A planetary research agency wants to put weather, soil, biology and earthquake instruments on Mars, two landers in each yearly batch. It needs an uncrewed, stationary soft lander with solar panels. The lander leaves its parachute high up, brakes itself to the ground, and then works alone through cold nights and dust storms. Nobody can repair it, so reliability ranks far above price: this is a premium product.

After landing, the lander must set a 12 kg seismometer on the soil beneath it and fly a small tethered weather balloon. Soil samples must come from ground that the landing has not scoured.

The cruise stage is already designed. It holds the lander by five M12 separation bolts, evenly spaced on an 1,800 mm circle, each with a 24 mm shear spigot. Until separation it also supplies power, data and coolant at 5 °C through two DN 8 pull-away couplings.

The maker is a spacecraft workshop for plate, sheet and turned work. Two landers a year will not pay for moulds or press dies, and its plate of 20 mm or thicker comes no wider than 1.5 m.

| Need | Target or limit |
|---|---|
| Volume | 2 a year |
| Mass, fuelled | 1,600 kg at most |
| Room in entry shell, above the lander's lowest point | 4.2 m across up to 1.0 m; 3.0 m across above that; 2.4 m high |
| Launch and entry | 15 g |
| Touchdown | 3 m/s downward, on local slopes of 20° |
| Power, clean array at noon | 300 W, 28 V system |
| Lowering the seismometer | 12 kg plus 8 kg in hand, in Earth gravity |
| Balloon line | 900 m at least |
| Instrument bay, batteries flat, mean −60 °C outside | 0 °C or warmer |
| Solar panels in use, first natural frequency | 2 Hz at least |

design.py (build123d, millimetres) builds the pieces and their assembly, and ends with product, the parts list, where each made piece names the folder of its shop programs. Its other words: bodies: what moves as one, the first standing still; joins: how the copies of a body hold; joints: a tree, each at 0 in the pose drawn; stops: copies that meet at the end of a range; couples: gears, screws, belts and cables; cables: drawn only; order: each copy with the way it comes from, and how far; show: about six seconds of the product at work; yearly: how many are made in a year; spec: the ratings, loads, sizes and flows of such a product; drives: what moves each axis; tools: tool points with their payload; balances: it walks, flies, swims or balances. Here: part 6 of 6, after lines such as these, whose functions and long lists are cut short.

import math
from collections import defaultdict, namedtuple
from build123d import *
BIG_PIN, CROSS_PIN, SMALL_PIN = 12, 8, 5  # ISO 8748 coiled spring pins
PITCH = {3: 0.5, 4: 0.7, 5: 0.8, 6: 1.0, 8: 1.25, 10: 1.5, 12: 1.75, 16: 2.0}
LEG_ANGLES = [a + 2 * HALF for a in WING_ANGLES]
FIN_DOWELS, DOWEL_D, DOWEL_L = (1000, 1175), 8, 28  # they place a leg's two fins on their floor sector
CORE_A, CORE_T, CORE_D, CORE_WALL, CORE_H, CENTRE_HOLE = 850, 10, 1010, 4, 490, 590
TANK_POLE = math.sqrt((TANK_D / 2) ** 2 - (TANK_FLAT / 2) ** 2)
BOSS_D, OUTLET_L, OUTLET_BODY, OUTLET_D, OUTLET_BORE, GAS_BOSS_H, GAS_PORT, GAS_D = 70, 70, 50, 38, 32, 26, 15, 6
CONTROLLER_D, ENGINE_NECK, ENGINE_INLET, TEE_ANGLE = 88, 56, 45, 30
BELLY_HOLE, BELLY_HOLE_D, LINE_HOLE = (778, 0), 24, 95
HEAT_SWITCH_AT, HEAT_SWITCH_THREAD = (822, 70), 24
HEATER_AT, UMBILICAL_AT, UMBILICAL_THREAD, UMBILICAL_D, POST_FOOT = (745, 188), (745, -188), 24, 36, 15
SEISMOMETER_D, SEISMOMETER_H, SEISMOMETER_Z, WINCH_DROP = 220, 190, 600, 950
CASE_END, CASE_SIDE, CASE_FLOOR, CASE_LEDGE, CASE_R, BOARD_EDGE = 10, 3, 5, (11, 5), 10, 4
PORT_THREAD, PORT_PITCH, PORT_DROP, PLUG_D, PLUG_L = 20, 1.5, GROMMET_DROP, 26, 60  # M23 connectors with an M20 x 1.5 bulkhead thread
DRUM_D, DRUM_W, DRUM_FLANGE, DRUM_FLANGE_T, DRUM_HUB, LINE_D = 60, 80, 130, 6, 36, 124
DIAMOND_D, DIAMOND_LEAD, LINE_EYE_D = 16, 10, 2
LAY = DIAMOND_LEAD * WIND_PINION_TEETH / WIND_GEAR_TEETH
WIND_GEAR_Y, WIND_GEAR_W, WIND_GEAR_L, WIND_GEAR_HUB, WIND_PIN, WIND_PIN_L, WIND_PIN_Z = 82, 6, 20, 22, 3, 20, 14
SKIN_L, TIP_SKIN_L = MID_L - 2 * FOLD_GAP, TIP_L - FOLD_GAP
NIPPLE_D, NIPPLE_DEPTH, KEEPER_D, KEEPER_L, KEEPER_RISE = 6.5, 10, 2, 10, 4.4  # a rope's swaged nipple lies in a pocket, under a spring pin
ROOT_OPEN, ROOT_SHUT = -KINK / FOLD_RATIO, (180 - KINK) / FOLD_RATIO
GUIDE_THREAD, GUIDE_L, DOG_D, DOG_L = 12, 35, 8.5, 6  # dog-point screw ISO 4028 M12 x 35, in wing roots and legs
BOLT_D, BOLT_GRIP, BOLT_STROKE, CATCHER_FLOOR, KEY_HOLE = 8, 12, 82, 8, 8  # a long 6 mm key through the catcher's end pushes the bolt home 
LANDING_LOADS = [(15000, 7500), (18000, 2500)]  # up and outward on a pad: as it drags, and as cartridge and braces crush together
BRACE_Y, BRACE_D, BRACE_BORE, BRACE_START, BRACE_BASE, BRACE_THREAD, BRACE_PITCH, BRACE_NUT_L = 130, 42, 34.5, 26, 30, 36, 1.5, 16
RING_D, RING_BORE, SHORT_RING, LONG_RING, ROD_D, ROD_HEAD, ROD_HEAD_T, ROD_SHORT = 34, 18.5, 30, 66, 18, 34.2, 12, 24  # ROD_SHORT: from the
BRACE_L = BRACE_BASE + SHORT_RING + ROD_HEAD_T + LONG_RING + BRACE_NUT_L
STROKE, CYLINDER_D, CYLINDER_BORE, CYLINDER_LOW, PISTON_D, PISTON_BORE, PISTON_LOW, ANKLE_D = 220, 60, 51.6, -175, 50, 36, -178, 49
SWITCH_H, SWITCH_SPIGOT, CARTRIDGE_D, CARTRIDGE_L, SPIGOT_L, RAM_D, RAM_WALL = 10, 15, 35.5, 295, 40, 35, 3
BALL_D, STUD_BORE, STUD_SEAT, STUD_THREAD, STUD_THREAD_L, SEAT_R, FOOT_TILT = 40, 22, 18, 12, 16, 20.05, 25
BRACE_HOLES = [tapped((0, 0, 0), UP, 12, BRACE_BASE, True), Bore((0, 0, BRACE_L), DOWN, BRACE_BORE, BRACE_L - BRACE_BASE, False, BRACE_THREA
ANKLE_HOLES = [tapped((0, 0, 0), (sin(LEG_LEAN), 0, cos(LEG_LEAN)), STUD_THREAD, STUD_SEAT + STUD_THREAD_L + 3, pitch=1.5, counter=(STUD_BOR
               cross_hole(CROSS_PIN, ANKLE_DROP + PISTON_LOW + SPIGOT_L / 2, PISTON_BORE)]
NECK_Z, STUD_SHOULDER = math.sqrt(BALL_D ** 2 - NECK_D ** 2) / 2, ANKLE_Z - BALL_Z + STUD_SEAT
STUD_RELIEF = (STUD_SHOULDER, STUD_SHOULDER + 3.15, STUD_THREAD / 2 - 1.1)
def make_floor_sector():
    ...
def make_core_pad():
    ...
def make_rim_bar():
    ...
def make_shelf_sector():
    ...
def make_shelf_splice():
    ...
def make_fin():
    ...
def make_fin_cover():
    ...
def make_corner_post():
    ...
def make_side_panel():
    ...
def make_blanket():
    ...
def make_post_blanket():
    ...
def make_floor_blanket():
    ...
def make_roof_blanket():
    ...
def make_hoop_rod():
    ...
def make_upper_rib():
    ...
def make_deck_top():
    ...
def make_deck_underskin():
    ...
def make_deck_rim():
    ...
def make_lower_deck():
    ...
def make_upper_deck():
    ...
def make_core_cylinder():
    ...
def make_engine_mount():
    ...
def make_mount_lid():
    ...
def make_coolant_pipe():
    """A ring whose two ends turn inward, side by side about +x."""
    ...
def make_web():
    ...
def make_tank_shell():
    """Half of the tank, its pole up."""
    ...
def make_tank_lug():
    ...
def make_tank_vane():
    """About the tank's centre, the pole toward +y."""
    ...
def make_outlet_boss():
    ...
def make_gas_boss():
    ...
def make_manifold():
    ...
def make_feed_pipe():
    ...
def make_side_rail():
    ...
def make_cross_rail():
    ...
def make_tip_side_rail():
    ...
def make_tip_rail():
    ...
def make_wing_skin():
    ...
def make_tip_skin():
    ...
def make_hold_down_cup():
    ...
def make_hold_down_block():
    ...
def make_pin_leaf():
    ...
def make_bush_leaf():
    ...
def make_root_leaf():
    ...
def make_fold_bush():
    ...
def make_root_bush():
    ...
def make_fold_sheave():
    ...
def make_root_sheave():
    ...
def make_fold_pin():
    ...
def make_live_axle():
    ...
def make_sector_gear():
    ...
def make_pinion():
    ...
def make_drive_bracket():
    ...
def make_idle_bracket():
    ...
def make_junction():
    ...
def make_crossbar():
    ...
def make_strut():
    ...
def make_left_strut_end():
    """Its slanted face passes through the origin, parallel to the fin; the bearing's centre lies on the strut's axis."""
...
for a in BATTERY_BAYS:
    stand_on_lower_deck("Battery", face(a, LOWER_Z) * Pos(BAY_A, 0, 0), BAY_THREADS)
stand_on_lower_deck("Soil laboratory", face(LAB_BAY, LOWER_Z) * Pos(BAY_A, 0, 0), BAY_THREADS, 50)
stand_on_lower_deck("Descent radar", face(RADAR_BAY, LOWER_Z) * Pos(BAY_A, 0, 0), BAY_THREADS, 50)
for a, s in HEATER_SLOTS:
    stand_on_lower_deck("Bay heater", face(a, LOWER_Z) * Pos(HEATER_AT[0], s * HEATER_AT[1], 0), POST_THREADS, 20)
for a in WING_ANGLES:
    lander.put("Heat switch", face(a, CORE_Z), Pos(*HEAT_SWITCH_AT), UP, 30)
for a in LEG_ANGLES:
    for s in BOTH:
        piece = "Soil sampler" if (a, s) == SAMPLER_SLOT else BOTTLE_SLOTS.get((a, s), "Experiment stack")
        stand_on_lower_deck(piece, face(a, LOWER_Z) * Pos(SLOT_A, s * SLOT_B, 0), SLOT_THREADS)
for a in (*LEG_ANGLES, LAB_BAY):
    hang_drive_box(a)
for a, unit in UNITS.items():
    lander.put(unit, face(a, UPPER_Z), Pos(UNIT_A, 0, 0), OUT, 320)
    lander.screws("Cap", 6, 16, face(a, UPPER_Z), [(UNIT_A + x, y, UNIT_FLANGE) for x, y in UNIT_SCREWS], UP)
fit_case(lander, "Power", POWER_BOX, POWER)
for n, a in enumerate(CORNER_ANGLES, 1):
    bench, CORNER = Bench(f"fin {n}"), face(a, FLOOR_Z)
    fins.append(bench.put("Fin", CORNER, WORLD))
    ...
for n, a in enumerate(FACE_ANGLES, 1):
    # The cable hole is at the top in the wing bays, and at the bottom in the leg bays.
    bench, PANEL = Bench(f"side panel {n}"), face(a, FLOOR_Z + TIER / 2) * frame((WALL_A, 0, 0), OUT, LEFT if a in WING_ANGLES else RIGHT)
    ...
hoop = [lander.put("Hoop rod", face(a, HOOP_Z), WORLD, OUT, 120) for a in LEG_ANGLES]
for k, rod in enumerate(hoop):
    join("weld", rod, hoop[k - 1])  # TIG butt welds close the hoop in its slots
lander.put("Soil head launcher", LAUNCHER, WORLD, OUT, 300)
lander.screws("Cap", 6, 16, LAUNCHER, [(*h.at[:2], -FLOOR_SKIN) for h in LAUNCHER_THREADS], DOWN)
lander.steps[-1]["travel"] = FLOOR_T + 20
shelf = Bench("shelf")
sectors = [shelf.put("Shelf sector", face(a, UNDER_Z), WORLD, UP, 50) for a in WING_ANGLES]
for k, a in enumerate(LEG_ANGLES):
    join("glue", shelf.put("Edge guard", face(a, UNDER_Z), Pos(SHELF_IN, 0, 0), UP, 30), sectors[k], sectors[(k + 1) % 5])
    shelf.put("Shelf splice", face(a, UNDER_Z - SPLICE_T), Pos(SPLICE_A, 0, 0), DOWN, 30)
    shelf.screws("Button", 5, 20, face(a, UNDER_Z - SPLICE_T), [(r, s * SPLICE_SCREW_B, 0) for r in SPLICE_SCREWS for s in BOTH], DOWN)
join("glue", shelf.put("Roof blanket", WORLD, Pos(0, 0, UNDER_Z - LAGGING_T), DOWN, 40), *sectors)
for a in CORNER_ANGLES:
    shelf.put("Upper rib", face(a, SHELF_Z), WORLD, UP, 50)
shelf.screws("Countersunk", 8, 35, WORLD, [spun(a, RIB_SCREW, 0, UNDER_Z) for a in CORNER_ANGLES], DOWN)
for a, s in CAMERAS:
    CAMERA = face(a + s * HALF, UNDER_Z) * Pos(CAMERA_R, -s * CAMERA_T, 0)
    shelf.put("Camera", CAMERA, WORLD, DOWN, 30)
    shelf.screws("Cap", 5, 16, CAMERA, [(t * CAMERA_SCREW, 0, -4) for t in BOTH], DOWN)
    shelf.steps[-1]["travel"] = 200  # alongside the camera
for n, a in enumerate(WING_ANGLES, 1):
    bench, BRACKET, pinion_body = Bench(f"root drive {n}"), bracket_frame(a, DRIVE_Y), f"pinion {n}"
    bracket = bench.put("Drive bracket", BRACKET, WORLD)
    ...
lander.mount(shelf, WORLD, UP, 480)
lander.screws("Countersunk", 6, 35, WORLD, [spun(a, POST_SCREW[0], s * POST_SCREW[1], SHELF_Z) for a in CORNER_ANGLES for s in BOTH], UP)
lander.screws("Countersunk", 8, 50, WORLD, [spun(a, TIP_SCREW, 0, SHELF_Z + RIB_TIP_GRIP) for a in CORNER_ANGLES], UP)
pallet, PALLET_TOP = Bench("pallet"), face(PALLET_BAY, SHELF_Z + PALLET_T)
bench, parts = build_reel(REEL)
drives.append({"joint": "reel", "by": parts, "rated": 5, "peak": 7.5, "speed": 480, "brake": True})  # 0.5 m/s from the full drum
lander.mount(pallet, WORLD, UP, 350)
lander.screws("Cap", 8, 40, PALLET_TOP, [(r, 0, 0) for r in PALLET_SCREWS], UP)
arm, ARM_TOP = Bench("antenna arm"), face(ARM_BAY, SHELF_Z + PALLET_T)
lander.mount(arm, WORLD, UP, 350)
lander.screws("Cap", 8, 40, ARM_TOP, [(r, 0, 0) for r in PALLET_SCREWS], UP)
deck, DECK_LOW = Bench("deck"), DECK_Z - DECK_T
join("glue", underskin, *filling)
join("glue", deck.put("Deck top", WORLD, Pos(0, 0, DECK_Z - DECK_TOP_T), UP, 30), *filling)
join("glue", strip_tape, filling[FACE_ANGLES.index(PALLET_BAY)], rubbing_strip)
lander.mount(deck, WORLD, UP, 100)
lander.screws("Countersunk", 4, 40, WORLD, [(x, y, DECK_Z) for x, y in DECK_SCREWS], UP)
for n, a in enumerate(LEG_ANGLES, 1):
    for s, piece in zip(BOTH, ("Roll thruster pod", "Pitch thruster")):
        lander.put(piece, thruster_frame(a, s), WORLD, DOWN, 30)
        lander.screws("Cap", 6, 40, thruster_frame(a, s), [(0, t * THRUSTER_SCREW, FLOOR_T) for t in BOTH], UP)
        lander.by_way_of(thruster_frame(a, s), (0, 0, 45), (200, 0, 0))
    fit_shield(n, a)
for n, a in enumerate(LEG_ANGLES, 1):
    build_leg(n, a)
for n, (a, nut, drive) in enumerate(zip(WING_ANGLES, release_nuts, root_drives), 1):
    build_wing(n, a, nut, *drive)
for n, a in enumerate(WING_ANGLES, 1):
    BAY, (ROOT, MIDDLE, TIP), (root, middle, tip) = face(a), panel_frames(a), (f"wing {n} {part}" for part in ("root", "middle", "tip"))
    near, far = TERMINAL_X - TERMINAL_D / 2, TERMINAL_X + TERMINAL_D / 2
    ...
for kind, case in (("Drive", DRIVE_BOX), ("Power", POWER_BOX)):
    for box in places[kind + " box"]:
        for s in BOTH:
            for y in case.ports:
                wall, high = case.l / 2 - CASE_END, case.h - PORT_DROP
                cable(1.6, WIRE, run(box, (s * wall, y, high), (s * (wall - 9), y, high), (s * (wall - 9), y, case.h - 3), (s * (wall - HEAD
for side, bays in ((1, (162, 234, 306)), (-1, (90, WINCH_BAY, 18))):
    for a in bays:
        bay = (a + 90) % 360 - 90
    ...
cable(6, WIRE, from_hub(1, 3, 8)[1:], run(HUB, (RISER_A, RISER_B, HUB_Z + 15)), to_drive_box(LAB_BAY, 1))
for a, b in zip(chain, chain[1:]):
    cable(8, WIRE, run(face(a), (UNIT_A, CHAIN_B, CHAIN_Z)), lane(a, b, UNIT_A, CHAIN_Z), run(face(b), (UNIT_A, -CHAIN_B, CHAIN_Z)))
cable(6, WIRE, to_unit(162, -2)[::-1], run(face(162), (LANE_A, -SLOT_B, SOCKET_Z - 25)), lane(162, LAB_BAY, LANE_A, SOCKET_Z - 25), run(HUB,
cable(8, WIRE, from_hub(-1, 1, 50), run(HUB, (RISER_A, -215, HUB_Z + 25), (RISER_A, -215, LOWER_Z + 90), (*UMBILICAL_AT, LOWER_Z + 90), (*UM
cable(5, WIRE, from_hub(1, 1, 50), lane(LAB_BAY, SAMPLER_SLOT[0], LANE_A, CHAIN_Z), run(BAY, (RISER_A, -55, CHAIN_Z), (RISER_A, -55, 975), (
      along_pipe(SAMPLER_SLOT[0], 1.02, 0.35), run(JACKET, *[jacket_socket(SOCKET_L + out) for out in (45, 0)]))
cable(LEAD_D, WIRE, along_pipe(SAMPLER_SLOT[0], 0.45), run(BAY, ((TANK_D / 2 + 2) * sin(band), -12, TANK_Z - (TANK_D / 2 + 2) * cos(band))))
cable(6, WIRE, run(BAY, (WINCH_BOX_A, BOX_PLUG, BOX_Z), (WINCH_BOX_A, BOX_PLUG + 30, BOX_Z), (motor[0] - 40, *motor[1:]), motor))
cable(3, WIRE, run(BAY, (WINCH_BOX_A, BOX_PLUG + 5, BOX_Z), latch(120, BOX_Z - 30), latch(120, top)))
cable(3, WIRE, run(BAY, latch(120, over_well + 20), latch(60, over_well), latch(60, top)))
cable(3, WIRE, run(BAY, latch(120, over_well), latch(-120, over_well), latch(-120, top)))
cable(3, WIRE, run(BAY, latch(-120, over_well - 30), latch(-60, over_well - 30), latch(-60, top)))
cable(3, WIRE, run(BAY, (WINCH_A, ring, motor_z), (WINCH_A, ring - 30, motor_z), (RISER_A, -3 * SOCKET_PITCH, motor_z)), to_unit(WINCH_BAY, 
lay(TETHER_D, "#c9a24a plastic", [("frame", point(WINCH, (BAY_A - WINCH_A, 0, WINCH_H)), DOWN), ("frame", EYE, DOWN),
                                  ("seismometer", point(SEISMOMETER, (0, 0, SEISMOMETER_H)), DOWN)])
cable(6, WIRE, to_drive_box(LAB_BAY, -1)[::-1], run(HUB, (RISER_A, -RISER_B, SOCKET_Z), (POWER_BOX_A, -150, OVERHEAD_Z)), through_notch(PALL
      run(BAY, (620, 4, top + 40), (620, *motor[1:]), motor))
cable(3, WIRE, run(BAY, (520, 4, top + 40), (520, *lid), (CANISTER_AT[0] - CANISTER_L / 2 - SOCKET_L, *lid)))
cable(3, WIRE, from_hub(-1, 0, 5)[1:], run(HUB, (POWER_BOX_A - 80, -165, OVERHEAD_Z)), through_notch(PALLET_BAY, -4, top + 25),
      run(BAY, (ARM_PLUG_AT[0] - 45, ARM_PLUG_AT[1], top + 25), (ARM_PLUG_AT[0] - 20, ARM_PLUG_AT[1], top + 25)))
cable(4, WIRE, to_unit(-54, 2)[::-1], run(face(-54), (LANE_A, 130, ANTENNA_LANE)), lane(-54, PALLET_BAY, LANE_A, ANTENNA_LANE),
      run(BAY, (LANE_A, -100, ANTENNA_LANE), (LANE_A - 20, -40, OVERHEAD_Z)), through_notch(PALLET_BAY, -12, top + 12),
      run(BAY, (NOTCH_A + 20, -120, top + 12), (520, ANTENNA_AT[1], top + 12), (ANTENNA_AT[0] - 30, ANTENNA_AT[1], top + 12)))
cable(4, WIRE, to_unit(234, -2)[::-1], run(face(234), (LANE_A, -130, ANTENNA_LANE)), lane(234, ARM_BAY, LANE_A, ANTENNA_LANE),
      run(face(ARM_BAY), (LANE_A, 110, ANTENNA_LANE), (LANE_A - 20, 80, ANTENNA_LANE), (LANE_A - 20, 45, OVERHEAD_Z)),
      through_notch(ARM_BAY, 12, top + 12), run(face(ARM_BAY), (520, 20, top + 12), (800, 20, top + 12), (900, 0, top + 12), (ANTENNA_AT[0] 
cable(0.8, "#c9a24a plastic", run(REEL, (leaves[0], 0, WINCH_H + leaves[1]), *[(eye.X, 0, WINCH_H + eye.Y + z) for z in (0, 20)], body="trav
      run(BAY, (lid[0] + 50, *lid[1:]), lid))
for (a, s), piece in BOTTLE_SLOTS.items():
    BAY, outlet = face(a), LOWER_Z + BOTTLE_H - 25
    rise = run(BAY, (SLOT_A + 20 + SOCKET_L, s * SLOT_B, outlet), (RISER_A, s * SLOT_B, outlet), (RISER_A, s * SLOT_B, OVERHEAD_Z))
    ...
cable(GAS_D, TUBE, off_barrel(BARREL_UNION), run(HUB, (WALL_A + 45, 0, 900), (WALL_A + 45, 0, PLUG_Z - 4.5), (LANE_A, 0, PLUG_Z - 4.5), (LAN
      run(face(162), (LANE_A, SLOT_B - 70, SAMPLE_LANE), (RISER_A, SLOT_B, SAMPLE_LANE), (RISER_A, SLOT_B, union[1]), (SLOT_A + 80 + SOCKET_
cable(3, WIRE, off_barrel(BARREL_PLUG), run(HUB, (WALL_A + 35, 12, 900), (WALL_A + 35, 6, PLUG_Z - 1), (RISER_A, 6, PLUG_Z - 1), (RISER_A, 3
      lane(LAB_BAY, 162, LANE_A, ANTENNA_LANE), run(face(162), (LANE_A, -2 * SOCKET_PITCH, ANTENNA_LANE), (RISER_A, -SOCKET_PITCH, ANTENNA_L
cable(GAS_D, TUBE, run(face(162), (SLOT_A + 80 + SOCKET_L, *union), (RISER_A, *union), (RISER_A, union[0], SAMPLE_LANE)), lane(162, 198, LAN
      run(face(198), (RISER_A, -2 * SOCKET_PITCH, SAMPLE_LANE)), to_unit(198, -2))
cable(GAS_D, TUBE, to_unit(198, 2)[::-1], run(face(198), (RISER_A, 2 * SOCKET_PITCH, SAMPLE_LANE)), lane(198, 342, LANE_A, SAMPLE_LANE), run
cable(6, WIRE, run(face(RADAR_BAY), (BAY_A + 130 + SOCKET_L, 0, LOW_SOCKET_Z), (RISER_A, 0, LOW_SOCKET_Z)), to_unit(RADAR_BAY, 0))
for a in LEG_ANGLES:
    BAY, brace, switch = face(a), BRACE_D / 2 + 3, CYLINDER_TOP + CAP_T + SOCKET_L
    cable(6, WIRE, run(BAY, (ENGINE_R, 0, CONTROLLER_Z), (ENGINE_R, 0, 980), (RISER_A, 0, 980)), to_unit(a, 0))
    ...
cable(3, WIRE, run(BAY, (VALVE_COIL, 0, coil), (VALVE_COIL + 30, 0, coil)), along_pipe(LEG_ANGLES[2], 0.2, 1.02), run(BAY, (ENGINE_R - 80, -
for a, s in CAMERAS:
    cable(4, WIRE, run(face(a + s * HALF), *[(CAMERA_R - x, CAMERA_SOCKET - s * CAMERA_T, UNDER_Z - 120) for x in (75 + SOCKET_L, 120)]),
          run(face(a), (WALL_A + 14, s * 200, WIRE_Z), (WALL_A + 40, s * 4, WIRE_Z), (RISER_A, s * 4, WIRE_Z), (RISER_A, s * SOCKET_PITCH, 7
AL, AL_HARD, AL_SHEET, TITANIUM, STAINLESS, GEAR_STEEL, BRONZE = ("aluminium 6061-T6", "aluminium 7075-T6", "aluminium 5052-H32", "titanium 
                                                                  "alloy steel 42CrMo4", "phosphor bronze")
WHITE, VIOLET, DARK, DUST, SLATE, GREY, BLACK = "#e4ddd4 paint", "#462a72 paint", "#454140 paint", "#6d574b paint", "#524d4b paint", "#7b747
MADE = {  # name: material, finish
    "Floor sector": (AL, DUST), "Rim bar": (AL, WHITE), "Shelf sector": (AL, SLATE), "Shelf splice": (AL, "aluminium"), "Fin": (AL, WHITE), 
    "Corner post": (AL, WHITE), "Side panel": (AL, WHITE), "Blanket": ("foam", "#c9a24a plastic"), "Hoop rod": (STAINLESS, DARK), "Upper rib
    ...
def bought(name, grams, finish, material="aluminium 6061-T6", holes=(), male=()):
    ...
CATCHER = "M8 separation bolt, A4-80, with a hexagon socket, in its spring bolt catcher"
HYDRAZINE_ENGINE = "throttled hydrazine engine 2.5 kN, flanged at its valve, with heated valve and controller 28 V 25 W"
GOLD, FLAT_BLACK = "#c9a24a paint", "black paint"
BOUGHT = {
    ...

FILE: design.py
    "Guide screw": bought("self-locking dog-point set screw ISO 4028 M12 x 35, 45H, with nylon patch", 24, "blackened steel", GEAR_STEEL, male=[(GUIDE_THREAD, PITCH[GUIDE_THREAD], 0, DOG_L + 1.75 - GUIDE_L)]),
    "Connector": bought("keyed circular connector M23, 6 to 17 poles, 8 A a pin, with its plug", 140, "nickel", male=[(PORT_THREAD, PORT_PITCH, 0, -CASE_END)]),
    "Umbilical socket": bought("pull-away umbilical socket, 10 poles, 8 A a pin, with two-pole separation switch", 160, "nickel", male=[(UMBILICAL_THREAD, PORT_PITCH, 0, CORE_T)]),
    "Junction block": bought("sealed distributor block, one 14-pole socket to three", 260, FLAT_BLACK), "Dowel": {"bought": f"ISO2338 {DOWEL_D}x{DOWEL_L}"},
    "Insulating washer": bought("laminate insulating washer 9 x 18 x 4", 1.1, "#6d574b plastic", "phenolic laminate"),
    "Release nut": bought("non-explosive release nut M8, 12 kN, 28 V 20 W, with cone and flange", 150, "steel", STAINLESS),
    "Bolt catcher": bought(CATCHER, 45, "aluminium"), "Hold-down bolt": bought(CATCHER, 50, "stainless steel", "stainless steel 316"),
    "Liner bush": bought("PTFE-lined wrapped bush ISO 3547 50 x 55 x 40", 125, "bronze", BRONZE), "Guide band": bought("PTFE-bronze guide tape 40 x 2.5, for a 52 bore", 45, "#6d574b plastic", "PTFE"),
    "Outlet screen": bought("titanium gauze propellant trap 120 x 60, weld rim", 160, "titanium", TITANIUM),
    "Tank cap": bought("multilayer insulation, 15 mm, white outer layer, sewn as a cap with a hood", 730, "#e4ddd4 plastic", "fabric"),
    "Tank heater": bought("self-adhesive film heater 28 V 40 W with thermostat and thermal cut-out", 110, "#c9a24a plastic", "silicone"),
    "Valve jacket": bought("insulating valve jacket, 30 mm, with heater 28 V 40 W, thermostat and thermal cut-out", 1400, "#c9a24a plastic", "fabric"),
    "Engine sleeve": bought("microporous insulation half shell in stainless foil, 90 x 125 x 304, with a skirt 220 x 85, for 1,000 C", 600, "stainless steel", STAINLESS),
    "Bay heater": bought("radioisotope heater unit, 70 W of heat, finned", 1400, FLAT_BLACK, holes=POST_THREADS),
    "Heat switch": bought("paraffin heat switch M24 x 1.5, 1.2 W/K over 20 C and 0.02 W/K under it, with sprung foot", 110, "aluminium", male=[(HEAT_SWITCH_THREAD, PORT_PITCH, 0, CORE_T)]),
    "Coolant coupling": bought("self-sealing pull-away coolant coupling DN 8, with weld flange and stub", 90, "aluminium"),
    "Gas valve": bought("normally closed pyrotechnic valve 28 V with two check valves in series, DN 4, weld stubs", 130, "titanium", TITANIUM),
    "Soil sampler": bought("pneumatic soil and air sampler 28 V 30 W, with cyclone and sieve", 10000, "aluminium", holes=SLOT_THREADS),
    "Soil head launcher": bought("gas-jet soil head on 6 m of hose, in a spring launcher with lid and 28 V release", 2400, WHITE, holes=LAUNCHER_THREADS),
    "Belly grommet": bought("grommet 18 x 24", 4, "white plastic", "silicone"), "Edge guard": bought("edge strip 20 x 1.5", 2, "white plastic", "silicone"),
    "Harness tie": bought("cable tie 9 mm with its mount", 6, "white plastic", "PA6"), "Rubbing strip": bought("half-round nylon strip 30 x 15", 210, "#6d574b plastic", "PA6"),
    "Strip tape": bought("silicone foam tape 25 x 3, with silicone adhesive on both faces", 20, "#6d574b plastic", "silicone"),
    "Grommet": bought("split grommet 16 x 22", 3, "white plastic", "silicone"), "Wiper": bought("rod wiper 50 x 56 x 5", 5, "black rubber", "silicone"),
    "Deck honeycomb": bought("aluminium honeycomb 25 mm, 72 kg/m3, cut to size", 4200, "aluminium"),
    "Wing honeycomb": bought("aluminium honeycomb 25 mm, 26 kg/m3, cut to 641 x 692", 290, "aluminium"),
    "Tip honeycomb": bought("aluminium honeycomb 25 mm, 26 kg/m3, cut to 689 x 692", 310, "aluminium"),
    "Wing cells": bought("solar cell blanket 36 V 20 W, 688 x 690, with feed-through terminal", 520, "#43276f plastic", "glass"),
    "Tip cells": bought("solar cell blanket 36 V 21 W, 736 x 690, with feed-through terminal", 555, "#43276f plastic", "glass"),
    "Crush cartridge": bought(f"aluminium honeycomb crush cartridge {CARTRIDGE_D} x {CARTRIDGE_L}, 12 kN, with end plates, as crushed", 80, "aluminium"),
    "Touchdown switch": bought("load switch 28 V, closes at 300 N, bears 40 kN", 130, "steel", STAINLESS),
    "Engine": bought(HYDRAZINE_ENGINE, 3000, "steel", TITANIUM, ENGINE_THREADS), "Engine chamber": bought(HYDRAZINE_ENGINE, 6000, "steel", "stainless steel 316"),
    "Pitch thruster": bought("hydrazine thrusters 100 N and 45 N with heated valves 28 V", 2100, WHITE, TITANIUM, THRUSTER_THREADS),
    "Roll thruster pod": bought("hydrazine thruster 45 N with heated valve 28 V, in a fairing", 1500, WHITE, TITANIUM, THRUSTER_THREADS),
    "Latch valve": bought("propellant latch valve DN 32, 28 V, with filter, back relief and weld stubs", 1600, "titanium", TITANIUM),
    "Fill valve": bought("fill and drain valve 6 mm with its cap, weld stub", 60, "titanium", TITANIUM),
    "Helium bottle": bought("helium bottle 5 l, 300 bar, with regulator, relief valve, service port and weld stub", 7000, "titanium", TITANIUM, SLOT_THREADS),
    "Balloon gas bottle": bought("helium bottle 5 l, 300 bar, with solenoid valve 28 V and service port", 6700, "titanium", TITANIUM, SLOT_THREADS),
    "Battery": bought("lithium-ion battery 28 V 60 Ah with cell balancing, low-voltage cut-off, fuse, heater, thermostat and insulated jacket", 17000, GOLD, holes=BAY_THREADS),
    "Descent radar": bought("four-beam Doppler landing radar 28 V 60 W", 21000, "aluminium", holes=BAY_THREADS),
    "Soil laboratory": bought("X-ray and gamma soil spectrometers 28 V 20 W", 42000, "aluminium", holes=BAY_THREADS),
    "Experiment stack": bought("stack of four experiment modules 28 V 4 W", 10000, "aluminium", holes=SLOT_THREADS),
    "Computer": bought("flight computer 28 V 25 W with valve and firing drivers", 20000, FLAT_BLACK), "Radio": bought("UHF and S-band transceiver 28 V 40 W", 15000, FLAT_BLACK),
    "Inertial unit": bought("inertial measuring unit 28 V 30 W", 14000, FLAT_BLACK), "Charge regulator": bought("solar charge regulator 36 V to 28 V, 400 W", 14000, FLAT_BLACK),
    "Gas analyser": bought("gas chromatograph and mass spectrometer 28 V 25 W", 19000, GOLD), "Biology laboratory": bought("biology laboratory 28 V 15 W", 16000, GOLD),
    "Weather station": bought("barometer, sonde receiver and tape recorder 28 V 10 W", 13000, GOLD), "Camera": bought("scanning camera 28 V 8 W", 2200, WHITE),
    "Seismometer": bought("three-axis seismometer 28 V 3 W in a sealed case", 12000, GOLD, TITANIUM),
    "Launch latch": bought("wax pin puller 28 V 5 W, 28 mm stroke, on its post, as fired", 550, "aluminium", holes=POST_THREADS),
    "Balloon canister": bought("packed balloon (2.1 kg) and sonde (0.7 kg) in a canister with spring lid, 28 V release and hose cutter", 7000, "aluminium", holes=CANISTER_THREADS),
    "Balloon line": bought("aramid line 0.8 mm x 1,000 m", 600, "#c9a24a plastic", "PA6"),
    "Antenna": bought("UHF and S-band helix antenna", 700, WHITE, holes=STEM_THREADS), "Arm plug": bought("safe-and-arm plug with socket, 28 V", 200, "red paint", holes=STEM_THREADS)}
BOUGHT |= {f"Spring pin {d}x{length}": bought(f"coiled spring pin ISO 8748 {d} x {length}", round(d * d * length / 215, 1), "stainless steel", "stainless steel 420")
           for d, length in ((KEEPER_D, KEEPER_L), (WIND_PIN, WIND_PIN_L), (SMALL_PIN, 28), (CROSS_PIN, 35), (CROSS_PIN, 45), (CROSS_PIN, 65), (BIG_PIN, 40))}
STANDARDS = {"Cap": "ISO4762", "Button": "ISO7380", "Countersunk": "ISO10642", "Set": "ISO4026"}
pieces = {name: {"folder": name.lower().replace(" ", "_").replace("-", "_"), "material": material, "finish": finish} for name, (material, finish) in MADE.items()} | BOUGHT

pieces |= {name: {"bought": f"{STANDARDS[name.split()[0]]} {name.split()[-1]}", "finish": "stainless steel"} for name in places if name not in pieces}
for name, male, d, pitch, start, end in (
        ("Ball stud", True, STUD_THREAD, ANKLE_HOLES[0].pitch, (0, 0, STUD_RELIEF[1]), (0, 0, STUD_SHOULDER + STUD_THREAD_L)),
        ("Ankle", False, STUD_THREAD, ANKLE_HOLES[0].pitch, Vector(ANKLE_HOLES[0].way) * STUD_SEAT, Vector(ANKLE_HOLES[0].way) * ANKLE_HOLES[0].length),
        ("Brace nut", True, BRACE_THREAD, BRACE_PITCH, (0, 0, 0), (0, 0, BRACE_NUT_L)),
        ("Brace", False, BRACE_THREAD, BRACE_PITCH, (0, 0, BRACE_L), (0, 0, BRACE_L - BRACE_HOLES[1].length))):
    pieces[name]["threads"] = [{"male": male, "d": d, "pitch": pitch, "from": list(start), "to": list(end)}]


def copies(piece, shape):
    return [place * shape for place in places[piece]]


if __name__ == "__main__":
    assembly = Compound(children=[
        *copies("Floor sector", make_floor_sector()),  # Floor sector
        *copies("Core pad", make_core_pad()),  # Core pad
        *copies("Rim bar", make_rim_bar()),  # Rim bar
        *copies("Shelf sector", make_shelf_sector()),  # Shelf sector
        *copies("Shelf splice", make_shelf_splice()),  # Shelf splice
        *copies("Fin", make_fin()),  # Fin
        *copies("Fin cover", make_fin_cover()),  # Fin cover
        *copies("Corner post", make_corner_post()),  # Corner post
        *copies("Side panel", make_side_panel()),  # Side panel
        *copies("Blanket", make_blanket()),  # Blanket
        *copies("Post blanket", make_post_blanket()),  # Post blanket
        *copies("Floor blanket", make_floor_blanket()),  # Floor blanket
        *copies("Roof blanket", make_roof_blanket()),  # Roof blanket
        *copies("Hoop rod", make_hoop_rod()),  # Hoop rod
        *copies("Upper rib", make_upper_rib()),  # Upper rib
        *copies("Deck top", make_deck_top()),  # Deck top
        *copies("Deck underskin", make_deck_underskin()),  # Deck underskin
        *copies("Deck rim", make_deck_rim()),  # Deck rim
        *copies("Lower deck", make_lower_deck()),  # Lower deck
        *copies("Upper deck", make_upper_deck()),  # Upper deck
        *copies("Core cylinder", make_core_cylinder()),  # Core cylinder
        *copies("Web", make_web()),  # Web
        *copies("Engine mount", make_engine_mount()),  # Engine mount
        *copies("Mount lid", make_mount_lid()),  # Mount lid
        *copies("Coolant pipe", make_coolant_pipe()),  # Coolant pipe
        *copies("Tank shell", make_tank_shell()),  # Tank shell
        *copies("Tank lug", make_tank_lug()),  # Tank lug
        *copies("Tank vane", make_tank_vane()),  # Tank vane
        *copies("Outlet boss", make_outlet_boss()),  # Outlet boss
        *copies("Gas boss", make_gas_boss()),  # Gas boss
        *copies("Manifold", make_manifold()),  # Manifold
        *copies("Feed pipe", make_feed_pipe()),  # Feed pipe
        *copies("Side rail", make_side_rail()),  # Side rail
        *copies("Cross rail", make_cross_rail()),  # Cross rail
        *copies("Tip side rail", make_tip_side_rail()),  # Tip side rail
        *copies("Tip rail", make_tip_rail()),  # Tip rail
        *copies("Wing skin", make_wing_skin()),  # Wing skin
        *copies("Tip skin", make_tip_skin()),  # Tip skin
        *copies("Hold-down cup", make_hold_down_cup()),  # Hold-down cup
        *copies("Hold-down block", make_hold_down_block()),  # Hold-down block
        *copies("Pin leaf", make_pin_leaf()),  # Pin leaf
        *copies("Bush leaf", make_bush_leaf()),  # Bush leaf
        *copies("Root leaf", make_root_leaf()),  # Root leaf
        *copies("Fold bush", make_fold_bush()),  # Fold bush
        *copies("Root bush", make_root_bush()),  # Root bush
        *copies("Fold sheave", make_fold_sheave()),  # Fold sheave
        *copies("Fold pin", make_fold_pin()),  # Fold pin
        *copies("Root sheave", make_root_sheave()),  # Root sheave
        *copies("Live axle", make_live_axle()),  # Live axle
        *copies("Sector gear", make_sector_gear()),  # Sector gear
        *copies("Pinion", make_pinion()),  # Pinion
        *copies("Drive bracket", make_drive_bracket()),  # Drive bracket
        *copies("Idle bracket", make_idle_bracket()),  # Idle bracket
        *copies("Junction", make_junction()),  # Junction
        *copies("Crossbar", make_crossbar()),  # Crossbar
        *copies("Strut", make_strut()),  # Strut
        *copies("Left strut end", make_left_strut_end()),  # Left strut end
        *copies("Right strut end", make_right_strut_end()),  # Right strut end
        *copies("Brace", make_brace()),  # Brace
        *copies("Brace rod", make_brace_rod()),  # Brace rod
        *copies("Brace nut", make_brace_nut()),  # Brace nut
        *copies("Brace foot", make_brace_foot()),  # Brace foot
        *copies("Cylinder", make_cylinder()),  # Cylinder
        *copies("Cylinder cap", make_cylinder_cap()),  # Cylinder cap
        *copies("Piston", make_piston()),  # Piston
        *copies("Ram", make_ram()),  # Ram
        *copies("Ankle", make_ankle()),  # Ankle
        *copies("Ball stud", make_ball_stud()),  # Ball stud
        *copies("Ball seat", make_ball_seat()),  # Ball seat
        *copies("Retainer", make_retainer()),  # Retainer
        *copies("Footpad", make_footpad()),  # Footpad
        *copies("Shield", make_shield()),  # Shield
        *copies("Stay", make_stay()),  # Stay
        *copies("Drum", make_drum()),  # Drum
        *copies("Cheek", make_cheek()),  # Cheek
        *copies("Fairlead", make_fairlead()),  # Fairlead
        *copies("Left reel cheek", make_left_reel_cheek()),  # Left reel cheek
        *copies("Right reel cheek", make_right_reel_cheek()),  # Right reel cheek
        *copies("Traverse pinion", make_traverse_pinion()),  # Traverse pinion
        *copies("Traverse gear", make_traverse_gear()),  # Traverse gear
        *copies("Traverse carriage", make_traverse_carriage()),  # Traverse carriage
        *copies("Well tube", make_well_tube()),  # Well tube
        *copies("Well lid", make_well_lid()),  # Well lid
        *copies("Pallet", make_pallet()),  # Pallet
        *copies("Antenna arm", make_antenna_arm()),  # Antenna arm
        *copies("Drive box", make_drive_box()),  # Drive box
        *copies("Power box", make_power_box()),  # Power box
        *copies("Drive board", make_drive_board()),  # Drive board
        *copies("Power board", make_power_board()),  # Power board
        *copies("Root gearmotor", make_root_gearmotor()),  # Root gearmotor
        *copies("Root motor shaft", make_root_motor_shaft()),  # Root motor shaft
        *copies("Winch gearmotor", make_winch_gearmotor()),  # Winch gearmotor
        *copies("Winch motor shaft", make_winch_motor_shaft()),  # Winch motor shaft
        *copies("Reel gearmotor", make_winch_gearmotor()),  # Reel gearmotor
        *copies("Reel motor shaft", make_winch_motor_shaft()),  # Reel motor shaft
        *copies("Slip ring", make_slip_ring()),  # Slip ring
        *copies("Slip ring rotor", make_slip_ring_rotor()),  # Slip ring rotor
        *copies("Tether", make_tether()),  # Tether
        *copies("Eyelet", make_eyelet()),  # Eyelet
        *copies("Traverse eyelet", make_eyelet(LINE_EYE_D)),  # Traverse eyelet
        *copies("Diamond screw", make_diamond_screw()),  # Diamond screw
        *copies("Traverse nut", make_traverse_nut()),  # Traverse nut
        *copies("Traverse rod", make_traverse_rod()),  # Traverse rod
        *copies("Traverse bearing inner ring", make_traverse_bearing_inner()),  # Traverse bearing inner ring
        *copies("Traverse bearing outer ring", make_traverse_bearing_outer()),  # Traverse bearing outer ring
        *copies("Angle sensor", make_angle_sensor()),  # Angle sensor
        *copies("Angle sensor rotor", make_sensor_rotor()),  # Angle sensor rotor
        *copies("Bearing inner ring", make_bearing_inner()),  # Bearing inner ring
        *copies("Bearing outer ring", make_bearing_outer()),  # Bearing outer ring
        *copies("Rivet", make_rivet()),  # Rivet
        *copies("Shoulder screw", make_shoulder_screw()),  # Shoulder screw
        *copies("Nut M12", make_nut()),  # Nut M12
        *copies("Washer M12", make_nut_washer()),  # Washer M12
        *copies("Strut bearing ring", make_swivel_ring()),  # Strut bearing ring
        *copies("Strut bearing ball", make_swivel_ball()),  # Strut bearing ball
        *copies("Bearing spacer", make_spacer()),  # Bearing spacer
        *copies("Rod end", make_rod_end()),  # Rod end
        *copies("Rod end ball", make_rod_end_ball()),  # Rod end ball
        *copies("Long crush ring", make_crush_ring(LONG_RING)),  # Long crush ring
        *copies("Short crush ring", make_crush_ring(SHORT_RING)),  # Short crush ring
        *copies("Guide screw", make_guide_screw()),  # Guide screw
        *copies("Connector", make_connector()),  # Connector
        *copies("Umbilical socket", make_umbilical()),  # Umbilical socket
        *copies("Junction block", make_junction_block()),  # Junction block
        *copies("Dowel", make_dowel()),  # Dowel
        *copies("Insulating washer", make_insulating_washer()),  # Insulating washer
        *copies("Release nut", make_release_nut()),  # Release nut
        *copies("Bolt catcher", make_bolt_catcher()),  # Bolt catcher
        *copies("Hold-down bolt", make_hold_down_bolt()),  # Hold-down bolt
        *copies("Liner bush", make_liner()),  # Liner bush
        *copies("Guide band", make_guide_band()),  # Guide band
        *copies("Outlet screen", make_outlet_screen()),  # Outlet screen
        *copies("Tank cap", make_tank_cap()),  # Tank cap
        *copies("Tank heater", make_tank_heater()),  # Tank heater
        *copies("Valve jacket", make_valve_jacket()),  # Valve jacket
        *copies("Engine sleeve", make_engine_sleeve()),  # Engine sleeve
        *copies("Bay heater", make_bay_heater()),  # Bay heater
        *copies("Heat switch", make_heat_switch()),  # Heat switch
        *copies("Coolant coupling", make_coolant_coupling()),  # Coolant coupling
        *copies("Gas valve", make_gas_valve()),  # Gas valve
        *copies("Soil sampler", make_sampler()),  # Soil sampler
        *copies("Soil head launcher", make_launcher()),  # Soil head launcher
        *copies("Belly grommet", make_grommet(BELLY_HOLE_D, CORE_T)),  # Belly grommet
        *copies("Edge guard", make_edge_guard()),  # Edge guard
        *copies("Harness tie", make_harness_tie()),  # Harness tie
        *copies("Rubbing strip", make_rubbing_strip()),  # Rubbing strip
        *copies("Strip tape", make_strip_tape()),  # Strip tape
        *copies("Grommet", make_grommet()),  # Grommet
        *copies("Wiper", make_wiper()),  # Wiper
        *copies("Deck honeycomb", make_deck_honeycomb()),  # Deck honeycomb
        *copies("Wing honeycomb", make_wing_honeycomb()),  # Wing honeycomb
        *copies("Tip honeycomb", make_wing_honeycomb(TIP_SKIN_L)),  # Tip honeycomb
        *copies("Wing cells", make_cells()),  # Wing cells
        *copies("Tip cells", make_cells(TIP_SKIN_L)),  # Tip cells
        *copies("Crush cartridge", make_cartridge()),  # Crush cartridge
        *copies("Touchdown switch", make_touchdown_switch()),  # Touchdown switch
        *copies("Engine", make_engine()),  # Engine
        *copies("Engine chamber", make_engine_chamber()),  # Engine chamber
        *copies("Pitch thruster", make_pitch_thruster()),  # Pitch thruster
        *copies("Roll thruster pod", make_roll_thrusters()),  # Roll thruster pod
        *copies("Latch valve", make_latch_valve()),  # Latch valve
        *copies("Fill valve", make_fill_valve()),  # Fill valve
        *copies("Helium bottle", make_bottle()),  # Helium bottle
        *copies("Balloon gas bottle", make_bottle()),  # Balloon gas bottle
        *copies("Battery", make_battery()),  # Battery
        *copies("Descent radar", make_radar()),  # Descent radar
        *copies("Soil laboratory", make_soil_laboratory()),  # Soil laboratory
        *copies("Experiment stack", make_experiment_stack()),  # Experiment stack
        *copies("Computer", make_unit(170, 8)),  # Computer
        *copies("Radio", make_unit(140, 4)),  # Radio
        *copies("Inertial unit", make_unit(130, 1)),  # Inertial unit
        *copies("Charge regulator", make_unit(120, 6)),  # Charge regulator
        *copies("Gas analyser", make_unit(170, 2)),  # Gas analyser
        *copies("Biology laboratory", make_unit(170, 3)),  # Biology laboratory
        *copies("Weather station", make_unit(150, 2)),  # Weather station
        *copies("Camera", make_camera()),  # Camera
        *copies("Seismometer", make_seismometer()),  # Seismometer
        *copies("Launch latch", make_launch_latch()),  # Launch latch
        *copies("Balloon canister", make_balloon_canister()),  # Balloon canister
        *copies("Balloon line", make_line()),  # Balloon line
        *copies("Antenna", make_antenna()),  # Antenna
        *copies("Arm plug", make_arm_plug()),  # Arm plug
        *copies("Spring pin 2x10", make_spring_pin(2, 10)),  # Spring pin 2x10
        *copies("Spring pin 3x20", make_spring_pin(3, 20)),  # Spring pin 3x20
        *copies("Spring pin 5x28", make_spring_pin(5, 28)),  # Spring pin 5x28
        *copies("Spring pin 8x35", make_spring_pin(8, 35)),  # Spring pin 8x35
        *copies("Spring pin 8x45", make_spring_pin(8, 45)),  # Spring pin 8x45
        *copies("Spring pin 8x65", make_spring_pin(8, 65)),  # Spring pin 8x65
        *copies("Spring pin 12x40", make_spring_pin(12, 40)),  # Spring pin 12x40
        *copies("Button screw M5x16", make_screw("Button", 5, 16)),  # Button screw M5x16
        *copies("Button screw M5x20", make_screw("Button", 5, 20)),  # Button screw M5x20
        *copies("Button screw M6x16", make_screw("Button", 6, 16)),  # Button screw M6x16
        *copies("Cap screw M10x40", make_screw("Cap", 10, 40)),  # Cap screw M10x40
        *copies("Cap screw M3x10", make_screw("Cap", 3, 10)),  # Cap screw M3x10
        *copies("Cap screw M4x16", make_screw("Cap", 4, 16)),  # Cap screw M4x16
        *copies("Cap screw M4x20", make_screw("Cap", 4, 20)),  # Cap screw M4x20
        *copies("Cap screw M5x16", make_screw("Cap", 5, 16)),  # Cap screw M5x16
        *copies("Cap screw M5x45", make_screw("Cap", 5, 45)),  # Cap screw M5x45
        *copies("Cap screw M5x60", make_screw("Cap", 5, 60)),  # Cap screw M5x60
        *copies("Cap screw M5x8", make_screw("Cap", 5, 8)),  # Cap screw M5x8
        *copies("Cap screw M6x16", make_screw("Cap", 6, 16)),  # Cap screw M6x16
        *copies("Cap screw M6x20", make_screw("Cap", 6, 20)),  # Cap screw M6x20
        *copies("Cap screw M6x25", make_screw("Cap", 6, 25)),  # Cap screw M6x25
        *copies("Cap screw M6x35", make_screw("Cap", 6, 35)),  # Cap screw M6x35
        *copies("Cap screw M6x40", make_screw("Cap", 6, 40)),  # Cap screw M6x40
        *copies("Cap screw M8x20", make_screw("Cap", 8, 20)),  # Cap screw M8x20
        *copies("Cap screw M8x25", make_screw("Cap", 8, 25)),  # Cap screw M8x25
        *copies("Cap screw M8x35", make_screw("Cap", 8, 35)),  # Cap screw M8x35
        *copies("Cap screw M8x40", make_screw("Cap", 8, 40)),  # Cap screw M8x40
        *copies("Countersunk screw M4x40", make_screw("Countersunk", 4, 40)),  # Countersunk screw M4x40
        *copies("Countersunk screw M5x16", make_screw("Countersunk", 5, 16)),  # Countersunk screw M5x16
        *copies("Countersunk screw M5x25", make_screw("Countersunk", 5, 25)),  # Countersunk screw M5x25
        *copies("Countersunk screw M6x25", make_screw("Countersunk", 6, 25)),  # Countersunk screw M6x25
        *copies("Countersunk screw M6x35", make_screw("Countersunk", 6, 35)),  # Countersunk screw M6x35
        *copies("Countersunk screw M8x35", make_screw("Countersunk", 8, 35)),  # Countersunk screw M8x35
        *copies("Countersunk screw M8x50", make_screw("Countersunk", 8, 50)),  # Countersunk screw M8x50
        *copies("Countersunk screw M10x30", make_screw("Countersunk", 10, 30)),  # Countersunk screw M10x30
        *copies("Set screw M4x6", make_screw("Set", 4, 6)),  # Set screw M4x6
    ])

WINGS, BOLTS, LEGS = ([name.format(n) for n in range(1, 6)] for name in ("wing {} root", "wing {} bolt", "leg {} stroke"))

product = {
    "name": "Voyager Mars lander",
    "yearly": 2,
    "balances": True,  # it flies on its five engines, legs extended, until touchdown
    "pieces": pieces, "bodies": bodies, "joins": joins, "joints": joints, "stops": stops, "couples": couples, "drives": drives, "cables": cables, "order": order,
    "tools": [{"on": seismometer, "at": point(SEISMOMETER), "payload_kg": 8}],  # with its own 12 kg, the winch's 200 N
    "show": [{"move": {**{wing: ROOT_SHUT for wing in WINGS}, **{leg: -STROKE for leg in LEGS}}, "seconds": 1.3},
             {"move": {bolt: BOLT_STROKE for bolt in BOLTS}, "seconds": 0.2},
             {"move": {leg: 0 for leg in LEGS}, "seconds": 0.5},
             {"move": {bolt: 0 for bolt in BOLTS}, "seconds": 0.2},
             {"move": {wing: ROOT_OPEN for wing in WINGS}, "seconds": 2},
             {"move": {"winch": math.floor(SEISMOMETER_Z / TETHER_RATE), "reel": round(360 * DRUM_W / 2 / LAY)}, "seconds": 2}],
    "spec": {"grams": 1600000,  # as fuelled: the tank's 150 kg of hydrazine is not drawn
             "volts": 28, "watts": 300,
             # The fuel's heaters switch off at 15 C and cut out at 40 C; the bay heaters run 15 K over the deck that they stand on. An engine burns for 50 s at most.
             "hot": {f"{piece}-{n + 1}": degrees for piece, degrees in (("Tank heater", 40), ("Valve jacket", 40), ("Bay heater", 50), ("Engine chamber", 900)) for n in range(len(places[piece]))},
             "flows": [{"of": "hydrazine", "bar": 25, "in": point(SUMP, (0, 0, TANK_POLE + OUTLET_L - 10)), "out": point(places["Engine"][0], (10 - CONTROLLER_D / 2, 0, ENGINE_INLET)), "bore": 12},
                       {"of": "water", "bar": 3, **{end: point(place, (0, 0, -CORE_T - 35)) for end, place in zip(("in", "out"), places["Coolant coupling"])}, "bore": 7}],
             "loads": [*[{"on": f"Ball seat-{k + 1}", "newtons": round(math.hypot(up, drag)), "way": heading(face(LEG_ANGLES[k]), (drag, 0, up))} for k, (up, drag) in enumerate(LANDING_LOADS)],
                       {"in": "Tank shell-1", "bar": 25}]},
}
